# Replacement motor armature for a 230 V corded drill

**Who needs it, and why**
- Repairers of 720 W drills with a burnt-out or worn armature.
- The tool keeps its own field, brushes, bearings and spindle wheel. The new armature must drop in.
- 100,000 a year.

**What it must fit**

Positions are measured from the rear face of the front bearing.
- Front bearing 608 (8 x 22 x 7 mm). Rear bearing 607 (7 x 19 x 6 mm), its front face 122.5 mm behind.
- Spindle wheel: 40 teeth, normal module 1, 20° pressure angle, 17° left-hand helix, profile shift -0.75, 10 mm wide, centred 21 mm ahead. Shaft centres are 23 mm apart.
- Two-pole field of 2 x 125 turns, giving 0.77 mWb peak at rated load. It needs a core 35.1 ± 0.2 mm across, from 34 to 86 mm behind.
- Two carbon brushes on a 24.6 ± 0.2 mm track, sweeping from 104.5 to 113.5 mm behind.
- Nothing further than 30 mm ahead.

**Cooling**
- The armature moves the motor's own cooling air, in at the rear and out through side vents 2 to 14 mm behind the front bearing.
- The housing is 65 mm across inside at the vents.

**Performance**
- About 720 W input (3.3 A) and at least 0.18 N m at 22,000 rpm.
- Runs free at 28,000 rpm.
- Survives a jammed bit at full voltage without mechanical damage.
- Balanced to G6.3 at free speed.
- Mass under 500 g.

**Safety**
- The drill is double insulated: one insulation fault must not make the chuck live.
- At least 1 mm of solid insulation between the shaft and anything that is live or can become live.
- At least 8 mm of surface path from live parts to the shaft.

**Environment**
- Hot, with carbon and masonry dust in the air stream. Grease stays ahead of the front bearing.

---

**1. What the brief means in forces**

At 22,000 rpm the iron sees 22,000 / 60 = 367 Hz. Free speed is 2,932 rad/s. I expect about 0.2 N m at rated load and 2.3 N m at stall, both to be confirmed on a test bench.

The wheel fixes the pinion: (4 + 40) / (2 cos 17°) = 23.0 mm, so it has four teeth, right-hand, with a shift of +0.75. Its pitch radius is 2.09 mm. The tooth force is therefore 0.2 / 0.00209 = 96 N when running and 1,100 N at stall.

**2. The order along the shaft**

Wheel, vents, field and brushes set the order: pinion, front journal, fan, core, commutator, rear journal. A fan at the rear would miss the vents, and only 3.5 mm is free between commutator and rear bearing.

**3. Keeping the chuck dead**

A core pressed straight on the shaft is simplest, but one failed slot liner would then make the chuck live. A ready-made plastic tube between them would insulate, but would carry torque by friction alone.

So I mould bakelite between a knurled 12 mm shaft and a 14.4 mm core bore. The wall is 1.2 mm, and the moulding fills four notches in the bore. At stall these keys carry 2.3 / 0.0072 = 320 N over 4 x 52 mm², or 1.5 MPa.

The sleeve runs on past both ends of the core, and at the rear right under the commutator to the end of its 4 mm collar. If it stopped at the commutator, a single wall would part the bars from a bush on the bare shaft. The leads would have just 8.0 mm of surface path, and one that lay 0.1 mm further back would miss the 8 mm.

Behind the shaft's rear shoulder the sleeve steps down to 12.8 mm, tapering to 12.5 mm. The step comes 1.2 mm after the shoulder, so the wall stays whole round the corner, and it stops the commutator.

**4. A stiff shaft with its pinion cut in**

The tooth roots are only 3.2 mm across, so a separate pinion has no room for a bore. The teeth are cut into the shaft, which is 42CrMo4 hardened from the nose to past the front shoulder. Full-height tips, at 7.7 mm, would come to a point. Cut off at 6.5 mm they keep a land of about 0.8 mm.

Behind the teeth an 8 mm radius leads into a cone. Bending there at stall is about 1,100 N x 7 mm / 12 mm³ = 640 MPa, or 700 MPa with the force that parts the wheels. Hardened to 50 HRC, the steel yields near 1,400 MPa.

The body is 12 mm for stiffness. A 10 mm body would have (10/12)⁴ = 48% of the bending stiffness, and there is little margin to give away: I estimate the first critical speed at 35,500 rpm, so free speed is 0.79 of it.

**5. Slots, bars and wire**

- Twelve bars would put 230 / 6 = 38 V across each gap. With 24 bars it is about 19 V. Twelve slots then hold 24 coils, two to each pair of slots.
- Each coil spans five slots (150°), so its end turns pass beside the shaft.
- Twenty turns a coil gives 960 conductors. Back voltage is 0.77 mWb / √2 x 960 x 367 = 192 V, which leaves the rest of the 230 V for the field and resistance.
- The wire is 0.355 mm. Each path carries 1.65 A over 0.099 mm², or 17 A/mm². That is high, and it relies on the fan.
- Eighty wires are 7.9 mm² of copper in a slot of about 25 mm², which leaves room for flyer winding.
- The core is 104 sheets of 0.5 mm M400-50A, coated to limit eddy currents. The yoke is 4.4 mm deep: 0.385 mWb / (4.4 x 52 mm²) = 1.7 T.

**6. Holding everything at 28,000 rpm**

A commutator bar with its hook weighs about 0.8 g and pulls 0.0008 x 0.0113 x 2,932² = 78 N. Each bar has an anchor in the bakelite, with a toe under each of two rings. The rings see 24 x 78 / 2π = 298 N over 4 mm², or 75 MPa. That is close to what phenolic laminate bears, and a burst would throw copper. So the rings are wound from glass roving in epoxy, which bears several times as much. They are still the first thing to spin-test. Each toe bends at 39 N x 1 mm / 0.2 mm³ = 195 MPa, so the copper strip must be hard.

Card wedges 5.5 mm wide close the 2.1 mm slot mouths. Polyester resin bonds the winding.

**7. A brass bush for the fan, glue for the commutator**

The commutator sits on the bakelite sleeve, where a press fit would creep when hot, so it is glued on with epoxy. Its body is bakelite too, and both expand alike. The joint has 2π x 6.3 x 11.8 = 467 mm². Even 1 MPa would hold 467 N x 0.0063 m = 2.9 N m, far more than the drag of the brushes.

Plastic pressed on steel creeps as well, so the fan is moulded on a brass bush. The seat is 10.045 h6 in an H7 bore, 0.019 to 0.045 mm tight. At 120 °C brass opens about 0.009 mm more than steel, so the loosest pair still grips. The tightest stretches the bush 0.45%, past the yield of brass, so sizes must be paired or its grip proved hot.

The fan is 58.5 mm across, with 30 radial blades facing the core. Rim stress is about 1,360 kg/m³ x (86 m/s)² = 10 MPa.

**8. Making the pieces at 100,000 a year**

- **Shaft:** turned from bar, teeth planed along the helix, knurled, induction hardened, ground. It needs centres, reliefs at the shoulders and run-out room behind the teeth.
- **Laminations:** progressive die, locked by half-sheared pegs. The last sheet is pierced instead, so that stacks part.
- **Shaft insulation and commutator body:** transfer moulded round their inserts, with draft on free surfaces.
- **End insulators and fan:** injection moulded in glass-filled nylon, the insulators in a V0 grade. Both pull straight.
- **Slot liners:** cut from 0.2 mm PET film and folded warm.
- **Wedges:** die-cut from 0.5 mm card.
- **Bars:** blanked in profile from 1.2 mm copper strip, heads coined, hooks bent after moulding.
- **Rings and bush:** sliced from wound tube; turned and reamed from brass bar.
- **Bought:** enamelled wire, resin, epoxy glue, and strip that arrives with its insulating coat.

**9. Assembly**

1. Stack the sheets on the shaft and mould the insulation between them.
2. Press an end insulator on each collar. Four lugs line it up with the slots.
3. Build the commutator aside: rings and bars, then the body moulded round them.
4. Glue the commutator on the sleeve, up to its step, hooks indexed to the slots. Cure the glue.
5. Insert the liners.
6. Wind with two opposed flyers in six stages, looping the wire round the hooks. Close and weld the hooks. Gauge the front end turns, which may reach 15.3 mm ahead of the core.
7. Push in the wedges.
8. Press on the fan. It goes on after winding because its disc would block the flyers.
9. Trickle in and cure the resin, skim the track on the journals to 0.01 mm run-out, and balance by milling the core's teeth.

**10. Check against the brief**

| Target | Verdict |
|---|---|
| Bearings | Met: 8 and 7 mm k5 seats, shoulders 122.5 mm apart |
| Spindle wheel | Met: four teeth, true for 12 mm against a 10 mm wheel |
| Field | Met: core 35.1 mm across, 52 mm long, from 34 mm behind the bearing |
| Brush track | Met: 24.6 mm after skimming, 12.5 mm clear behind the hooks for a 9 mm sweep |
| Reach ahead | Met: 27 mm |
| Housing at the vents | Met: 58.5 mm in 65 mm |
| Cooling | To be tested in carbon and masonry dust, against the heat limits below |
| Input and torque | To be tested; 0.2 N m expected |
| 28,000 rpm free | To be tested: critical speed, rings, bar toes and, hot, the commutator's glue and the grip of the fan's bush |
| Jammed bit | To be tested |
| Balance G6.3 | To be tested on each rotor; just under 0.5 g mm in each plane |
| Mass | Met: 440 g |
| One fault leaves the chuck dead | Not shown at the leads and end turns, where only enamel and resin lie over the sleeve: a second wall must be added there. Elsewhere met by two walls, and to be tested at high voltage: the sleeve backs up both the slot insulation and the commutator's body. That body is thinnest between the bars' toes and its socket, 8.7 - 7.5 = 1.2 mm, and the sleeve under it is 1.2 mm or more |
| Solid insulation | Not shown: 1.2 mm at the thinnest, of which the knurl's crests may take 0.2 mm. The 1.0 mm left allows no run-out between shaft and core, so the crests must be kept within 12 mm |
| Surface path | Met: the shortest is at the front, from the end turns 7.7 mm along the sleeve and 1.2 mm down its end, 8.9 mm. At the gauge's limit it is 7.2 + 1.2 = 8.4 mm, of which the knurl's crests may take 0.2 mm. The sleeve's gate is at the rear, since its pocket would take 0.6 mm of this. From the bars over the collar it is 3.0 + 4.0 + 2.5 = 9.5 mm, and from the leads over 20 mm |
| 100,000 a year | Processes chosen for it; not costed |

Weak spots still open:
- The relief at the front shoulder sees about 1,100 N x 17.5 mm / 43 mm³ = 450 MPa at stall, before its notch effect. The notch about doubles that and the parting force adds a tenth: 1,000 MPa. The drawing must call for 50 HRC there, and stall tests confirm it.
- The fan's blade roots are sharp, and need a radius before the mould is cut.
- The open gaps between bars can collect carbon dust, though only about 19 V lies across each. If they flash over in the dust test, they must be filled.
- PET liners limit the winding to about 130 °C, and card wedges to about 105 °C. If it runs hotter, aramid must replace them.

For the buyer: no armature should be sold until the changes called for above have been made and the tests in the table have been passed.

design.py (build123d, millimetres) builds the pieces and their assembly, and ends with product, the parts list, where each made piece names the folder of its shop programs. Its other words: bodies: what moves as one, the first standing still; joins: how the copies of a body hold; flexible: thin and springy; order: each copy with the way it comes from, and how far; show: about six seconds of the product at work; stands: false if it is held, hung or bolted down; set: formed after fitting; spins: how it spins; part_of: the larger machine; in_place: wound, tied or threaded where it sits; yearly: how many are made in a year; spec: the ratings, loads, sizes and flows of such a product.

FILE: design.py
"""Wound armature of a 230 V, 720 W drill. Pieces are built along z, which runs rearward from the core's front face."""
from math import acos, asin, atan, cos, degrees, pi, radians, sin, tan

from build123d import *


# Core: 0.77 mWb at rated load peaks at 1.6 T in the teeth and 1.7 T in the yoke.
SLOTS, SHEETS, SHEET = 12, 104, 0.5
PITCH, CORE_L = 360 / SLOTS, SHEETS * SHEET
CORE_D, MOUTH, SLOT_TOP = 35.1, 2.1, 16.4
TOOTH, SLOT_FLOOR, SLOT_R = 2.2, 11.6, 0.5
CORE_BORE, KEYS, KEY_D = 14.4, 4, 1  # notches under the teeth, which the shaft insulation fills
PEGS, PEG_R, PEG_D, PEG_H = 4, 10.5, 1.2, 0.25  # half-sheared pegs that lock the sheets together

# Shaft: in its bearings it whirls at 35,500 rpm, with no help from the stack; the free speed is under 0.8 of that.
NOSE, TAIL, CHAMFER, EDGE = -61, 95, 0.4, 0.1
BODY_D, BODY_START, BODY_END = 12, -23, 72  # the knurled length; its front shoulder stops the fan's bush
FRONT_D, FRONT_START, FRONT_SHOULDER = 8, -44, -34  # k5 seat of a 608 bearing, 8 x 22 x 7
REAR_D, REAR_SHOULDER = 7, 88.5  # k5 seat of a 607 bearing, 7 x 19 x 6
RELIEF_W, RELIEF_DEPTH, RELIEF_R = 1.2, 0.2, 0.5
CENTRE_D, CENTRE_DEPTH = 1.6, 1.4
BUSH_BORE, BUSH_D, BUSH_L = 10, 12, 9  # in the fan
PRESS = 0.045  # the H7 bush is pressed on a plain ground h6 seat, and stays tight when hot
SEAT_D, HUB_MOUTH = BUSH_BORE + PRESS, BUSH_BORE + 1
BUSH_PLACE = Location((0, 0, BODY_START), (180, 0, 0))

# Pinion: right-hand involute teeth, true for 12 mm; 10 to 1 with a spindle wheel of 40 teeth and shift -0.75, 23 mm away.
TEETH, MODULE, HELIX, PRESSURE, SHIFT, BACKLASH = 4, 1, 17, 20, 0.75, 0.1
PINION_D, PINION_END, PINION_PHASE, FACE_W = 6.5, -47, 38, 12
PINION_BLEND = 8  # radius from the tips into the cone behind them, where the tooth force bends the shaft most
PITCH_R = TEETH * MODULE / 2 / cos(radians(HELIX))
BASE_R, ROOT_R = PITCH_R * cos(atan(tan(radians(PRESSURE)) / cos(radians(HELIX)))), PITCH_R + (SHIFT - 1.25) * MODULE
LEAD = round(2 * pi * PITCH_R / tan(radians(HELIX)))
RUN_OUT_SKEW, RUN_OUT_R = 1.5, 3.5  # a gap begins to rise at one flank, then across its floor, on this radius
RUN_OUT = NOSE + FACE_W + RUN_OUT_SKEW + 1  # with room for the cutter's edge

# Insulation: over 2 mm of creepage from the wire to the core, and over 8 to the shaft
NECK_D, SHUT_OFF = 15, 0.5  # the sleeve beside the core, and how far its taper ends short of each shoulder
COMM_STOP, SLEEVE_END_D, GLUE = BODY_END + 1.2, 12.5, 0.05  # at the rear it steps down and runs on; the commutator is glued there
STAR_BORE, STAR_PRESS, LUG_D, LUG_ANGLE = 15.2, 0.1, 2, PITCH  # the end insulators are pressed on collars, and lined up by lugs
STAR_T, STAR_D, STAR_R = 2.2, 34.8, 0.9
POCKET_D, POCKET_DEPTH = 2.4, 0.6  # the gates of sleeve and end insulator are sunk, so that no vestige stands proud
SLEEVE_GATE_R = 5.9  # in the sleeve's rear end; at the front the pocket would shorten the creepage
STAR_GATE_R, STAR_GATE_ANGLE = 9.6, LUG_ANGLE + 180 / KEYS  # on the end insulator's outer face, between the first two coils
STAR_PLACES = [Rot(180, 0, -2 * STAR_GATE_ANGLE), Pos(0, 0, CORE_L)]
LINER_T = 0.2
WEDGE_T, WEDGE_W, WEDGE_R, WEDGE_START, WEDGE_L = 0.5, 5.5, 1, -4.5, 59
WEDGE_FLOOR = SLOT_TOP - LINER_T - WEDGE_T

# Commutator
BARS, COMM_D, COMM_START, COMM_END = 24, 24.6, 66, 81
BAR_GAP, UNDERCUT = 0.55, 1.55  # the gaps are open down to the moulding; about 20 V lies across each
HEAD_T, ANCHOR_W, TOE_T = 1.6, 1.2, 1  # under its head a bar has an anchor, with a toe under each ring
HOOK_H, HOOK_R, HOOK_START, HOOK_END = 1.2, 1, 64.5, 68.5
TANG_L, SKIM = 4.5, 0.1  # a hook before it is bent, and the stock on the track
RING_W, RING_T, RING_INSET = 2, 1, 1.5
COLLAR_D, COLLAR_L = 15, 4  # keeps over 8 mm of creepage between bars and shaft
COMM_L, RING_D = COMM_END - COMM_START, COMM_D - 2 * HEAD_T
BAR_FLOOR, TOE_R = RING_D / 2, RING_D / 2 - RING_T
RING_PLACES = [Pos(0, 0, COMM_START + RING_INSET), Pos(0, 0, COMM_END - RING_INSET - RING_W)]

# Lap winding of 24 coils, two in each pair of slots: 3.8 ohms between brushes, 17 A/mm2 at 3.3 A.
# In a field of 2 x 125 turns it takes 720 W at 22,000 rpm, runs free at 28,000 and stalls at 2.3 N m.
# Two opposed flyers wind it in six stages, each over the last: the first fills slot bottoms, the sixth slot tops.
WIRE, TURNS, SPAN, STAGES, FIRST_SLOT = 0.355, 20, 5, SLOTS // 2, 9
REACH = SPAN * PITCH / 2  # degrees from a coil's nose to each of its slots
BOTTOM, TOP = (12.05, 14), (14.05, WEDGE_FLOOR)  # radii of a coil side's inside and skin
LINER_PLAY, STAGE_PLAY, STRANDS, STRAND_H = 0.03, 0.15, 7, 0.12
# The end turns of each stage lie between two domes: the radius and height of each, and how full they all are
DOMES = [(11.6, 0), (12.15, 2.65), (12.7, 4.75), (13.4, 6.55), (14.4, 7.9), (15.45, 9), (16.35, 10.05)]
DOME_TOP_R, DOME_POWER, FRONT_STRETCH = 7.9, 2.5, 1.25
# An end turn from slot to nose: degrees round and degrees up the dome of its two edges, and how far its slot still holds it
END_TURN = [(10.5, 13, -8.5, 12.5, 0.85), (24.5, 37.5, -9, 39.5, 0), (66.5, 41.5, 23.5, 87.5, 0), (REACH, 39, REACH, 90, 0)]
EYE_R, EYE_Z = (COMM_D + WIRE) / 2, COMM_START - 0.3
LEAD_R, LEAD_Y, LEAD_Z, LEAD_BEND = 7.6, 0.5, 64.5, 0.22

# Fan
FAN_D, FAN_FRONT, FAN_WALL, FAN_FILLET, RIM, DISH = 58.5, -32.3, 1.5, 0.5, 1, 16
BLADES, BLADE_T, BLADE_OUT, BLADE_TIP, BLADE_PHASE = 30, 1.3, 28.7, -24.4, 6
BLADE_IN = 17
BAND_IN, BAND_OUT, BAND_FRONT = 13.2, 15.2, -31.4
HUB_R, HUB_FRONT, HUB_ROUND, STEP_R, STEP_FRONT = 8.2, -33, 1.8, 10, -30.3
GROOVE_FLOOR, HUB_WALL = -26, 1.3
RIBS, RIB_T, RIB_END, RIB_PHASE = 12, 1.3, 20, 1
DRAFT, LEAN = 1, 0.15  # degrees on blades and ribs; mm on the round walls


def polar(radius, angle, z=0):
    return Vector(radius * cos(radians(angle)), radius * sin(radians(angle)), z)


def curve(points):
    return Edge.make_spline(points, parameters=list(range(len(points))))


def gap_angle(radius):
    """Half the angle of a tooth gap at that radius."""
    at_pitch, here = [tan(acos(BASE_R / r)) - acos(BASE_R / r) for r in (PITCH_R, radius)]
    return degrees((pi / 2 - 2 * SHIFT * tan(radians(PRESSURE)) + BACKLASH / MODULE) / TEETH + here - at_pitch)


# Half a tooth gap as (radius, angle): its rounded root, then its flank
GAP = [(ROOT_R, 0), (ROOT_R + 0.01, 7), (ROOT_R + 0.08, 12), (ROOT_R + 0.21, 14.3),
       *[(BASE_R + k / 5, gap_angle(BASE_R + k / 5)) for k in range(9)]]


def gap_point(radius, angle, z):
    skew = max(-RUN_OUT_SKEW, min(angle / 360 * LEAD, RUN_OUT_SKEW))
    rise = min(max(z + skew - RUN_OUT, 0) ** 2 / (2 * RUN_OUT_R), FRONT_D / 2)
    return polar(radius + rise, angle + 360 * (z - NOSE) / LEAD, z)


def make_shaft():
    """Knurled under the insulation; hardened from the nose to past the front shoulder."""
    # The knurl is drawn smooth
    pinion, front, body, seat, rear = [d / 2 for d in (PINION_D, FRONT_D, BODY_D, SEAT_D, REAR_D)]
    with BuildPart() as gap:
        for z in range(NOSE - 1, FRONT_START + 4):
            left, right = [[gap_point(r, way * a, z) for r, a in GAP] for way in (-1, 1)]
            with BuildLine() as outline:
                add(curve(left[:0:-1] + right))
                Polyline(right[-1], gap_point(FRONT_D * 2, 0, z), left[-1])
            add(Face(outline.wire()))
        loft()

    def relief(radius, shoulder, way):
        floor = radius - RELIEF_DEPTH
        return [(radius, shoulder - way * RELIEF_W), (floor, shoulder - way * (RELIEF_R + RELIEF_DEPTH)), (floor, shoulder)][::way]

    shoulders = [(front, FRONT_SHOULDER, 1), (seat, BODY_START, 1), (seat, BODY_END, -1), (rear, REAR_SHOULDER, -1)]
    with BuildPart() as shaft:
        with BuildSketch(Plane.XZ) as profile:
            Polygon((0, NOSE + CENTRE_DEPTH), (CENTRE_D / 2, NOSE), (pinion - CHAMFER, NOSE), (pinion, NOSE + CHAMFER),
                    (pinion, PINION_END), (front, FRONT_START), *relief(*shoulders[0]),
                    (seat - EDGE, FRONT_SHOULDER), (seat, FRONT_SHOULDER + EDGE), *relief(*shoulders[1]),
                    (body, BODY_START), (body, BODY_END), *relief(*shoulders[2]),
                    (seat, REAR_SHOULDER - CHAMFER), (seat - CHAMFER, REAR_SHOULDER), *relief(*shoulders[3]),
                    (rear, TAIL - CHAMFER), (rear - CHAMFER, TAIL), (CENTRE_D / 2, TAIL), (0, TAIL - CENTRE_DEPTH), align=None)
            fillet([profile.vertices().sort_by_distance((r - RELIEF_DEPTH, z))[0] for r, z, _ in shoulders], RELIEF_R)
            fillet(profile.vertices().sort_by_distance((pinion, PINION_END))[0], PINION_BLEND)
        revolve(axis=Axis.Z)
        with PolarLocations(0, TEETH):
            add(gap.part, mode=Mode.SUBTRACT)
    return shaft.part


def slot_half(x, inset=0):
    """Half the width of a slot at x from the axis."""
    return x * tan(radians(PITCH / 2)) - (TOOTH / 2 + inset) / cos(radians(PITCH / 2))


def slot_profile(top=SLOT_TOP, inset=0):
    side = [(x, slot_half(x, inset)) for x in (top - inset, SLOT_FLOOR + inset)]
    with BuildSketch() as slot:
        Polygon(*side, *[(x, -y) for x, y in side[::-1]], align=None)
        fillet(slot.vertices(), SLOT_R - inset)
    return slot.sketch


def make_end_lamination():
    """The sheet that ends a stack: it is pierced where the others have pegs."""
    # The strip comes with its C5 insulating coat on both faces
    with BuildPart() as sheet:
        with BuildSketch():
            Circle(CORE_D / 2)
            with PolarLocations(0, SLOTS):
                add(slot_profile(), mode=Mode.SUBTRACT)
            with PolarLocations(CORE_D / 2, SLOTS):
                Rectangle(2 * MOUTH, MOUTH, mode=Mode.SUBTRACT)
            Circle(CORE_BORE / 2, mode=Mode.SUBTRACT)
            with PolarLocations(CORE_BORE / 2, KEYS, PITCH / 2):
                Circle(KEY_D / 2, mode=Mode.SUBTRACT)
        extrude(amount=SHEET)
        with PolarLocations(PEG_R, PEGS, 180 / PEGS):
            Hole(PEG_D / 2)
    return sheet.part


def make_lamination():
    sheet = make_end_lamination()
    with BuildPart() as lamination:
        add(sheet)
        with BuildSketch(Plane.XY.offset(PEG_H)):
            with PolarLocations(PEG_R, PEGS, 180 / PEGS):
                Circle(PEG_D / 2)
        extrude(amount=SHEET)
    return lamination.part


def make_shaft_insulation():
    """Moulded between shaft and stack, and on under the commutator to its collar's end."""
    bore, neck, seat, tail = CORE_BORE / 2, NECK_D / 2, SLEEVE_END_D / 2, COMM_END + COLLAR_L
    ends = [[(bore, face), (neck, face), (bore, end - way * SHUT_OFF), (0, end - way * SHUT_OFF)]
            for face, end, way in ((0, BODY_START, -1), (CORE_L, BODY_END, 1))]
    with BuildPart() as sleeve:
        with BuildSketch(Plane.XZ):
            Polygon(*ends[0][::-1], *ends[1][:-1], (bore, COMM_STOP), (seat + LEAN, COMM_STOP), (seat, tail), (0, tail), align=None)
        revolve(axis=Axis.Z)
        with Locations((0, 0, CORE_L / 2)), PolarLocations(bore, KEYS):
            Cylinder(KEY_D / 2, CORE_L)
        for face in (Plane.XY.reverse(), Plane.XY.offset(CORE_L)):
            with BuildSketch(face):
                Circle((STAR_BORE + STAR_PRESS) / 2)
                with PolarLocations(STAR_BORE / 2, KEYS, (LUG_ANGLE - PITCH / 2) * face.z_dir.Z):
                    Circle(LUG_D / 2)
            extrude(amount=STAR_T, taper=DRAFT)
        with Locations((SLEEVE_GATE_R, 0, tail)):
            Box(POCKET_D, POCKET_D, 2 * POCKET_DEPTH, mode=Mode.SUBTRACT)
    return sleeve.part - make_shaft()


def make_end_insulator():
    with BuildPart() as star:
        with BuildSketch() as outline:
            Circle(STAR_D / 2)
            with PolarLocations(0, SLOTS):
                add(slot_profile(STAR_D / 2 + SLOT_R), mode=Mode.SUBTRACT)
            fillet(outline.vertices().sort_by_distance((0, 0, 0))[-2 * SLOTS:], STAR_R)
        extrude(amount=STAR_T)
        Hole(STAR_BORE / 2)
        with PolarLocations(STAR_BORE / 2, KEYS, LUG_ANGLE):
            Hole(LUG_D / 2)
        with Locations(polar(STAR_GATE_R, STAR_GATE_ANGLE, STAR_T)):
            Hole(POCKET_D / 2, POCKET_DEPTH)
    return star.part


def make_slot_liner():
    """Its lips turn in under the tooth tips as far as the mouth, and lap the wedge."""
    with BuildPart() as liner:
        with BuildSketch(Plane.XY.offset(-STAR_T)):
            add(slot_profile())
            add(slot_profile(inset=LINER_T), mode=Mode.SUBTRACT)
            with Locations((SLOT_TOP, 0)):
                Rectangle(MOUTH, MOUTH, mode=Mode.SUBTRACT)
        extrude(amount=CORE_L + 2 * STAR_T)
    return liner.part


def make_slot_wedge():
    with BuildPart() as wedge:
        with BuildSketch():
            RectangleRounded(WEDGE_L, WEDGE_W, WEDGE_R)
        extrude(amount=WEDGE_T)
    return wedge.part


def bundle_section(inside, skin):
    """A coil's section between two rows of points, with strands along its skin."""
    marks = [b + (a - b).normalized() * STRAND_H * (1 - k % 2) for k, (a, b) in enumerate(zip(inside, skin))]
    with BuildLine() as outline:
        for k in range(0, 2 * STRANDS, 2):
            ThreePointArc(marks[k:k + 3])
        Line(marks[-1], inside[-1])
        add(curve(inside[::-2]))
        Line(inside[0], marks[0])
    return outline.wire()


def on_dome(radius, height, angle, climb, base):
    out, up = cos(radians(climb)), sin(radians(climb))
    full = (out ** DOME_POWER + up ** DOME_POWER) ** (-1 / DOME_POWER)
    return polar(DOME_TOP_R + (radius - DOME_TOP_R) * out * full, angle, base + height * up * full)


def lead(nose, hook, way):
    """From a coil's nose along the sleeve, across under a hook and up its flank into its eye."""
    under, flank, cross = COMM_D / 2 - HOOK_H - LEAD_BEND, ANCHOR_W / 2 + LEAD_BEND, EYE_Z - (1 + way) * LEAD_BEND
    corners = [(DOME_TOP_R + 2 * WIRE, -LEAD_Y, nose), (LEAD_R, -LEAD_Y, nose), (LEAD_R, -LEAD_Y, LEAD_Z),
               (under, -LEAD_Y, cross), (under, flank, cross), (EYE_R, flank, EYE_Z), (EYE_R, 0, EYE_Z)]
    return [Vector(x, way * y, z).rotate(Axis.Z, hook * 360 / BARS) for x, y, z in corners]


def make_coil(stage):
    """What one flyer winds at that stage: two coils in one pair of slots, with their four leads to three hooks."""
    # The turns of both coils and the resin that bonds them are drawn as one bundle
    across = [k / (2 * STRANDS) for k in range(2 * STRANDS + 1)]
    sides = [(-1, TOP if stage else BOTTOM), (1, TOP if stage == STAGES - 1 else BOTTOM)]
    domes = [[size + STAGE_PLAY for size in DOMES[stage]], DOMES[stage + 1]]

    def in_slot(way, radii, z):
        widths = [PITCH / 2 - degrees(asin((TOOTH / 2 + LINER_T + LINER_PLAY) / r)) for r in radii]
        return bundle_section(*[[polar(r, way * REACH + width * (2 * f - 1), z) for f in across] for r, width in zip(radii, widths)])

    def over_end(way, radii, base, stretch, a0, up0, a1, up1, held):
        return bundle_section(*[[on_dome(r + (slot - r) * held, h * stretch, way * (REACH - a0 - (a1 - a0) * f), up0 + (up1 - up0) * f, base)
                                 for f in across[::way]] for (r, h), slot in zip(domes, radii)])

    with BuildPart() as coil:
        for side in sides:
            extrude(Face(in_slot(*side, -STAR_T)), CORE_L + 2 * STAR_T, dir=(0, 0, 1))
        for base, stretch in ((-STAR_T, -FRONT_STRETCH), (CORE_L + STAR_T, 1)):
            rise, fall = [[in_slot(*side, base), *[over_end(*side, base, stretch, *row) for row in END_TURN]] for side in sides]
            add(Solid.make_loft(rise + fall[-2::-1]))
        nose = CORE_L + STAR_T + (domes[0][1] + domes[1][1]) / 2
        for wire in (lead(nose, -1, -1), lead(nose, 0, 1)[:-1] + lead(nose, 0, -1)[-2::-1], lead(nose, 1, 1)):
            with BuildLine() as path:
                FilletPolyline(wire, radius=LEAD_BEND)
            with BuildSketch(Plane(path.line @ 0, z_dir=path.line % 0)):
                Circle(WIRE / 2)
            sweep()
    return coil.part


def bar_without_hook(top=COMM_D / 2):
    """The wedge of a bar's head on its anchor."""
    flank = [(0, ANCHOR_W / 2), (BAR_FLOOR - RING_T / 2, ANCHOR_W / 2),
             *[(r, r * tan(radians(180 / BARS)) - BAR_GAP / 2) for r in (BAR_FLOOR - EDGE, top)]]
    with BuildPart() as bar:
        with BuildSketch(Plane.XZ.rotated((0, 0, -180 / BARS))):
            with Locations((BAR_FLOOR, COMM_START + COMM_L / 2)):
                Rectangle(top - BAR_FLOOR, COMM_L, align=(Align.MIN, Align.CENTER))
                Rectangle(RING_T + TOE_T, COMM_L - 2 * RING_INSET, align=(Align.MAX, Align.CENTER))
            with Locations([(TOE_R, place.position.Z) for place in RING_PLACES]):
                Rectangle(RING_T, RING_W, align=Align.MIN, mode=Mode.SUBTRACT)
        revolve(axis=Axis.Z, revolution_arc=360 / BARS)
        with BuildSketch():
            Polygon(*[(r, -w) for r, w in flank], *flank[::-1], align=None)
        extrude(amount=TAIL, mode=Mode.INTERSECT)
    return bar.part


def make_commutator_bar():
    """A bar with its track skimmed and its hook closed on the wire."""
    top, body = COMM_D / 2, bar_without_hook()
    with BuildPart() as bar:
        add(body)
        with BuildSketch(Plane.XZ) as hook:
            Polygon((top - HOOK_H, HOOK_START), (top + HOOK_H, HOOK_START), (top + HOOK_H, HOOK_END - HOOK_H),
                    (top + HOOK_H / 2, HOOK_END), (top - HOOK_H, HOOK_END), align=None)
            fillet(hook.vertices().group_by(Axis.Y)[0], HOOK_R)
            with Locations((EYE_R, EYE_Z)):
                Circle(WIRE / 2, mode=Mode.SUBTRACT)
        extrude(amount=ANCHOR_W / 2, both=True)
    return bar.part


def make_reinforcing_ring():
    with BuildPart() as ring:
        with BuildSketch():
            Circle(RING_D / 2)
            Circle(TOE_R, mode=Mode.SUBTRACT)
        extrude(amount=RING_W)
    return ring.part


def make_bush():
    """Knurled outside, reamed inside."""
    with BuildPart() as bush:
        with BuildSketch():
            Circle(BUSH_D / 2)
            Circle(BUSH_BORE / 2, mode=Mode.SUBTRACT)
        extrude(amount=BUSH_L)
        chamfer(bush.edges().filter_by(GeomType.CIRCLE).group_by(SortBy.RADIUS)[0].sort_by(Axis.Z)[0], CHAMFER)
    return bush.part


def commutator_inserts(bar):
    ring = make_reinforcing_ring()
    return [*PolarLocations(0, BARS) * bar, *[place * ring for place in RING_PLACES]]


def commutator_hub():
    """Its bore is glued on the shaft insulation, which reaches to the collar's end, so that no bare metal lies near the bars."""
    floor, socket, bore = COMM_D / 2 - UNDERCUT, CORE_BORE / 2 + LEAN, SLEEVE_END_D / 2 + GLUE
    with BuildPart() as hub:
        with BuildSketch(Plane.XZ):
            Polygon((socket + LEAN, COMM_START), (floor + LEAN, COMM_START), (floor, COMM_END), (COLLAR_D / 2 + LEAN, COMM_END),
                    (COLLAR_D / 2, COMM_END + COLLAR_L), (bore, COMM_END + COLLAR_L),
                    (bore + LEAN, COMM_STOP), (socket, COMM_STOP), align=None)
        revolve(axis=Axis.Z)
    return hub.part


def make_commutator_body():
    return commutator_hub() - commutator_inserts(bar_without_hook())


def dish(radius):
    """z of the fan's front face."""
    return FAN_FRONT + (FAN_D / 2 - RIM - radius) * tan(radians(DISH))


def vane(outline, thickness, root, tip):
    """A radial blade or rib that thins from z = root to z = tip."""
    with BuildPart() as plate:
        with BuildSketch(Plane.XZ):
            Polygon(*outline, align=None)
        extrude(amount=thickness, both=True)
        with BuildSketch(Plane.XY.offset(root)):
            Rectangle(FAN_D, thickness)
        extrude(amount=tip - root, taper=DRAFT, mode=Mode.INTERSECT)
    return plate.part

def make_fan():
    rim, bore, back = FAN_D / 2, BUSH_D / 2, GROOVE_FLOOR + FAN_WALL
    skirt, roof, sunk = STEP_R - FAN_WALL, STEP_FRONT + FAN_WALL, RIM / 2
    blade = vane([(BLADE_IN, dish(BLADE_IN) + sunk), (BLADE_OUT + LEAN, FAN_FRONT + sunk), (BLADE_OUT, BLADE_TIP),
                  (BLADE_IN + LEAN, BLADE_TIP + dish(BLADE_IN) - dish(BLADE_OUT))], BLADE_T, FAN_FRONT, 0)
    rib = vane([(STEP_R - sunk, STEP_FRONT + sunk), (BAND_IN + sunk, STEP_FRONT), (BAND_OUT - sunk, BAND_FRONT + sunk),
                (RIB_END, dish(RIB_END) + LEAN), (BAND_OUT - sunk, dish(BAND_OUT) + sunk),
                (BAND_IN + sunk, GROOVE_FLOOR + sunk), (STEP_R - sunk, GROOVE_FLOOR + sunk)], RIB_T, back, FAN_FRONT)
    seat = [(bore, BODY_START), (bore, BODY_START - BUSH_L), (HUB_MOUTH / 2, BODY_START - BUSH_L), (HUB_MOUTH / 2 + LEAN, HUB_FRONT)]
    hub_edge = (HUB_R, HUB_FRONT)
    corners = [(HUB_R + 3 * LEAN, STEP_FRONT), (STEP_R, STEP_FRONT), (STEP_R + LEAN, GROOVE_FLOOR), (BAND_IN - LEAN, GROOVE_FLOOR),
               (BAND_IN, BAND_FRONT), (BAND_OUT, BAND_FRONT), (BAND_OUT + LEAN, dish(BAND_OUT)), (rim - RIM, FAN_FRONT),
               (rim, FAN_FRONT), (rim, FAN_FRONT + RIM), (BAND_OUT, dish(BAND_OUT) + FAN_WALL), (BAND_OUT - sunk, back),
               (skirt + LEAN, back), (skirt, roof), (bore + HUB_WALL + LEAN, roof)]
    with BuildPart() as fan:
        with BuildSketch(Plane.XZ) as web:
            Polygon(*seat, hub_edge, *corners, (bore + HUB_WALL, BODY_START), align=None)
            fillet(web.vertices().sort_by_distance(hub_edge)[0], HUB_ROUND)
            fillet([web.vertices().sort_by_distance(corner)[0] for corner in corners if corner != (rim, FAN_FRONT + RIM)], FAN_FILLET)
        revolve(axis=Axis.Z)
        with PolarLocations(0, BLADES):
            add(blade)
        with PolarLocations(0, RIBS, RIB_PHASE):
            add(rib)
    return fan.part


TILT = atan((BLADE_OUT - CORE_D / 2) / (CORE_L - BLADE_TIP))
REAR = Vector(cos(TILT), 0, -sin(TILT))
FRAME = Plane((0, 0, CORE_L * sin(TILT) + CORE_D / 2 * cos(TILT)), x_dir=(0, -1, 0), z_dir=REAR)
POSE = Location(FRAME)

if __name__ == "__main__":
    lamination, star, liner, wedge = make_lamination(), make_end_insulator(), make_slot_liner(), make_slot_wedge()
    bar, ring, bush = make_commutator_bar(), make_reinforcing_ring(), make_bush()
    wound = [Rot(0, 0, (FIRST_SLOT - stage) * PITCH + REACH) * make_coil(stage) for stage in range(STAGES)]
    slots, flyers = [[POSE * place for place in PolarLocations(0, count)] for count in (SLOTS, 2)]
    in_mouth = Location((WEDGE_FLOOR, 0, WEDGE_START + WEDGE_L / 2), (0, 90, 0))
    assembly = Compound(children=[
        POSE * Rot(0, 0, PINION_PHASE) * make_shaft(),  # Shaft-1
        *[POSE * Pos(0, 0, k * SHEET) * lamination for k in range(SHEETS - 1)],  # Lamination
        POSE * Pos(0, 0, CORE_L - SHEET) * make_end_lamination(),  # End lamination-1
        POSE * Rot(0, 0, PITCH / 2) * make_shaft_insulation(),  # Shaft insulation-1
        *[POSE * place * star for place in STAR_PLACES],  # End insulator
        *[slot * liner for slot in slots],  # Slot liner
        *[flyer * wound[0] for flyer in flyers],  # First coil
        *[flyer * wound[1] for flyer in flyers],  # Second coil
        *[flyer * wound[2] for flyer in flyers],  # Third coil
        *[flyer * wound[3] for flyer in flyers],  # Fourth coil
        *[flyer * wound[4] for flyer in flyers],  # Fifth coil
        *[flyer * wound[5] for flyer in flyers],  # Sixth coil
        *[slot * in_mouth * wedge for slot in slots],  # Slot wedge
        *[POSE * place * bar for place in PolarLocations(0, BARS)],  # Commutator bar
        *[POSE * place * ring for place in RING_PLACES],  # Reinforcing ring
        POSE * BUSH_PLACE * bush,  # Bush-1
        POSE * make_commutator_body(),  # Commutator body-1
        POSE * Rot(0, 0, BLADE_PHASE) * make_fan(),  # Fan-1
    ])


def copies(name, count):
    return [f"{name}-{k + 1}" for k in range(count)]


sheets, liners, wedges = [*copies("Lamination", SHEETS - 1), "End lamination-1"], copies("Slot liner", SLOTS), copies("Slot wedge", SLOTS)
bars, rings, stars = copies("Commutator bar", BARS), copies("Reinforcing ring", 2), copies("End insulator", 2)
stages = [f"{name} coil" for name in ("First", "Second", "Third", "Fourth", "Fifth", "Sixth")]
coils = [f"{stage}-{flyer}" for flyer in (1, 2) for stage in stages]  # each lies one slot before the last
magnet_wire = {"bought": f"enamelled copper wire {WIRE} mm, 2 x {TURNS} turns, wound in place and trickled with polyester resin",
               "material": "copper", "finish": "copper", "grams": 6.8}

product = {
    "name": "Drill armature",
    "yearly": 100000,
    "part_of": "electric drill",
    "stands": False,
    "pieces": {
        "Shaft": {"folder": "shaft", "material": "alloy steel 42CrMo4", "finish": "steel", "inside": "blackened steel"},  # dark from hardening
        "Lamination": {"folder": "lamination", "material": "electrical steel M400-50A", "finish": "steel"},
        "End lamination": {"folder": "end_lamination", "material": "electrical steel M400-50A", "finish": "steel"},
        "Shaft insulation": {"folder": "shaft_insulation", "material": "bakelite", "finish": "#8a5a2a plastic"},
        "End insulator": {"folder": "end_insulator", "material": "PA6-GF30 V0", "finish": "black plastic"},
        "Slot liner": {"folder": "slot_liner", "material": "PET", "finish": "#a8701e plastic", "flexible": True},
        **{stage: magnet_wire for stage in stages},
        "Slot wedge": {"folder": "slot_wedge", "material": "card", "finish": "#96601a plastic"},
        "Commutator bar": {"folder": "commutator_bar", "material": "copper", "finish": "copper", "set": True},
        "Reinforcing ring": {"folder": "reinforcing_ring", "material": "glass-fibre epoxy", "finish": "#b9b27a plastic"},
        "Bush": {"folder": "bush", "material": "brass C360", "finish": "brass"},
        "Commutator body": {"folder": "commutator_body", "material": "bakelite", "finish": "#3a2416 plastic"},
        "Fan": {"folder": "fan", "material": "PA6-GF30", "finish": "#f6f2cf plastic"},
    },
    "bodies": {"rotor": []},
    "joins": [
        *[["Shaft insulation-1", insert, "overmould"] for insert in ["Shaft-1", *sheets]],
        *[["Commutator body-1", insert, "overmould"] for insert in [*bars, *rings]],
        ["Fan-1", "Bush-1", "overmould"],
        ["Bush-1", "Shaft-1", "press"],
        ["Commutator body-1", "Shaft insulation-1", "glue"],
        *[[star, "Shaft insulation-1", "press"] for star in stars],
        # Each hook is resistance-welded on the end of one coil and the start of the next, which closes the ring.
        *[[coil, bars[(2 * (FIRST_SLOT - k) + SPAN + hook) % BARS], "weld"] for k, coil in enumerate(coils) for hook in (-1, 0, 1)],
        *[[coil, liners[(FIRST_SLOT - k + step) % SLOTS], "glue"] for k, coil in enumerate(coils) for step in (0, SPAN)],
        *[[coil, coils[k - SPAN], "glue"] for k, coil in enumerate(coils)],
        *[[liner, star, "glue"] for liner in liners for star in stars],
        *[[wedge, liner, "glue"] for wedge, liner in zip(wedges, liners)],
    ],
    "order": [
        {"put": ["Shaft-1"]},
        *[{"put": [sheet], "from": REAR, "travel": 100} for sheet in sheets],
        {"put": ["Shaft insulation-1"], "from": REAR, "travel": 120},
        {"put": [stars[0]], "from": -REAR, "travel": 65},
        {"put": [stars[1]], "from": REAR, "travel": 45},
        {"group": "commutator", "steps": [
            {"put": [rings[0]]},
            *[{"put": [bar], "from": REAR, "travel": 10} for bar in bars],
            {"put": [rings[1]], "from": REAR, "travel": 5},

            {"put": ["Commutator body-1"], "from": REAR, "travel": 18}]},
        {"put": ["@commutator"], "from": REAR, "travel": 35},
        {"put": liners, "from": -REAR, "travel": 120},
        *[{"put": [coil], "in_place": "wound"} for stage in stages for coil in copies(stage, 2)],
        {"put": wedges, "from": -REAR, "travel": 120},
        {"group": "fan", "steps": [{"put": ["Bush-1"]}, {"put": ["Fan-1"], "from": -REAR, "travel": 15}]},
        {"put": ["@fan"], "from": -REAR, "travel": 45},
    ],
    # Last, the resin is cured, the track is skimmed on the journals to 0.01 of run-out, and the rotor is balanced in two
    # planes to G6.3 (0.45 g mm each) by milling the core's teeth at both ends. Those cuts differ on every rotor
    "spins": {"axis": REAR, "at": FRAME.origin},
    "show": [{"move": {"spin": 720}, "seconds": 6, "steady": True}],
    # The load is the tooth force at stall. The drill's bearings, field, brushes and fuse are no part of this spare.
    "spec": {"volts": 230, "watts": 720, "grams": 440, "loads": [
        {"on": "Shaft-1", "newtons": 1100, "way": [0, 1, 0], "at": FRAME.from_local_coords((0, 0, NOSE + FACE_W / 2))}]},
}
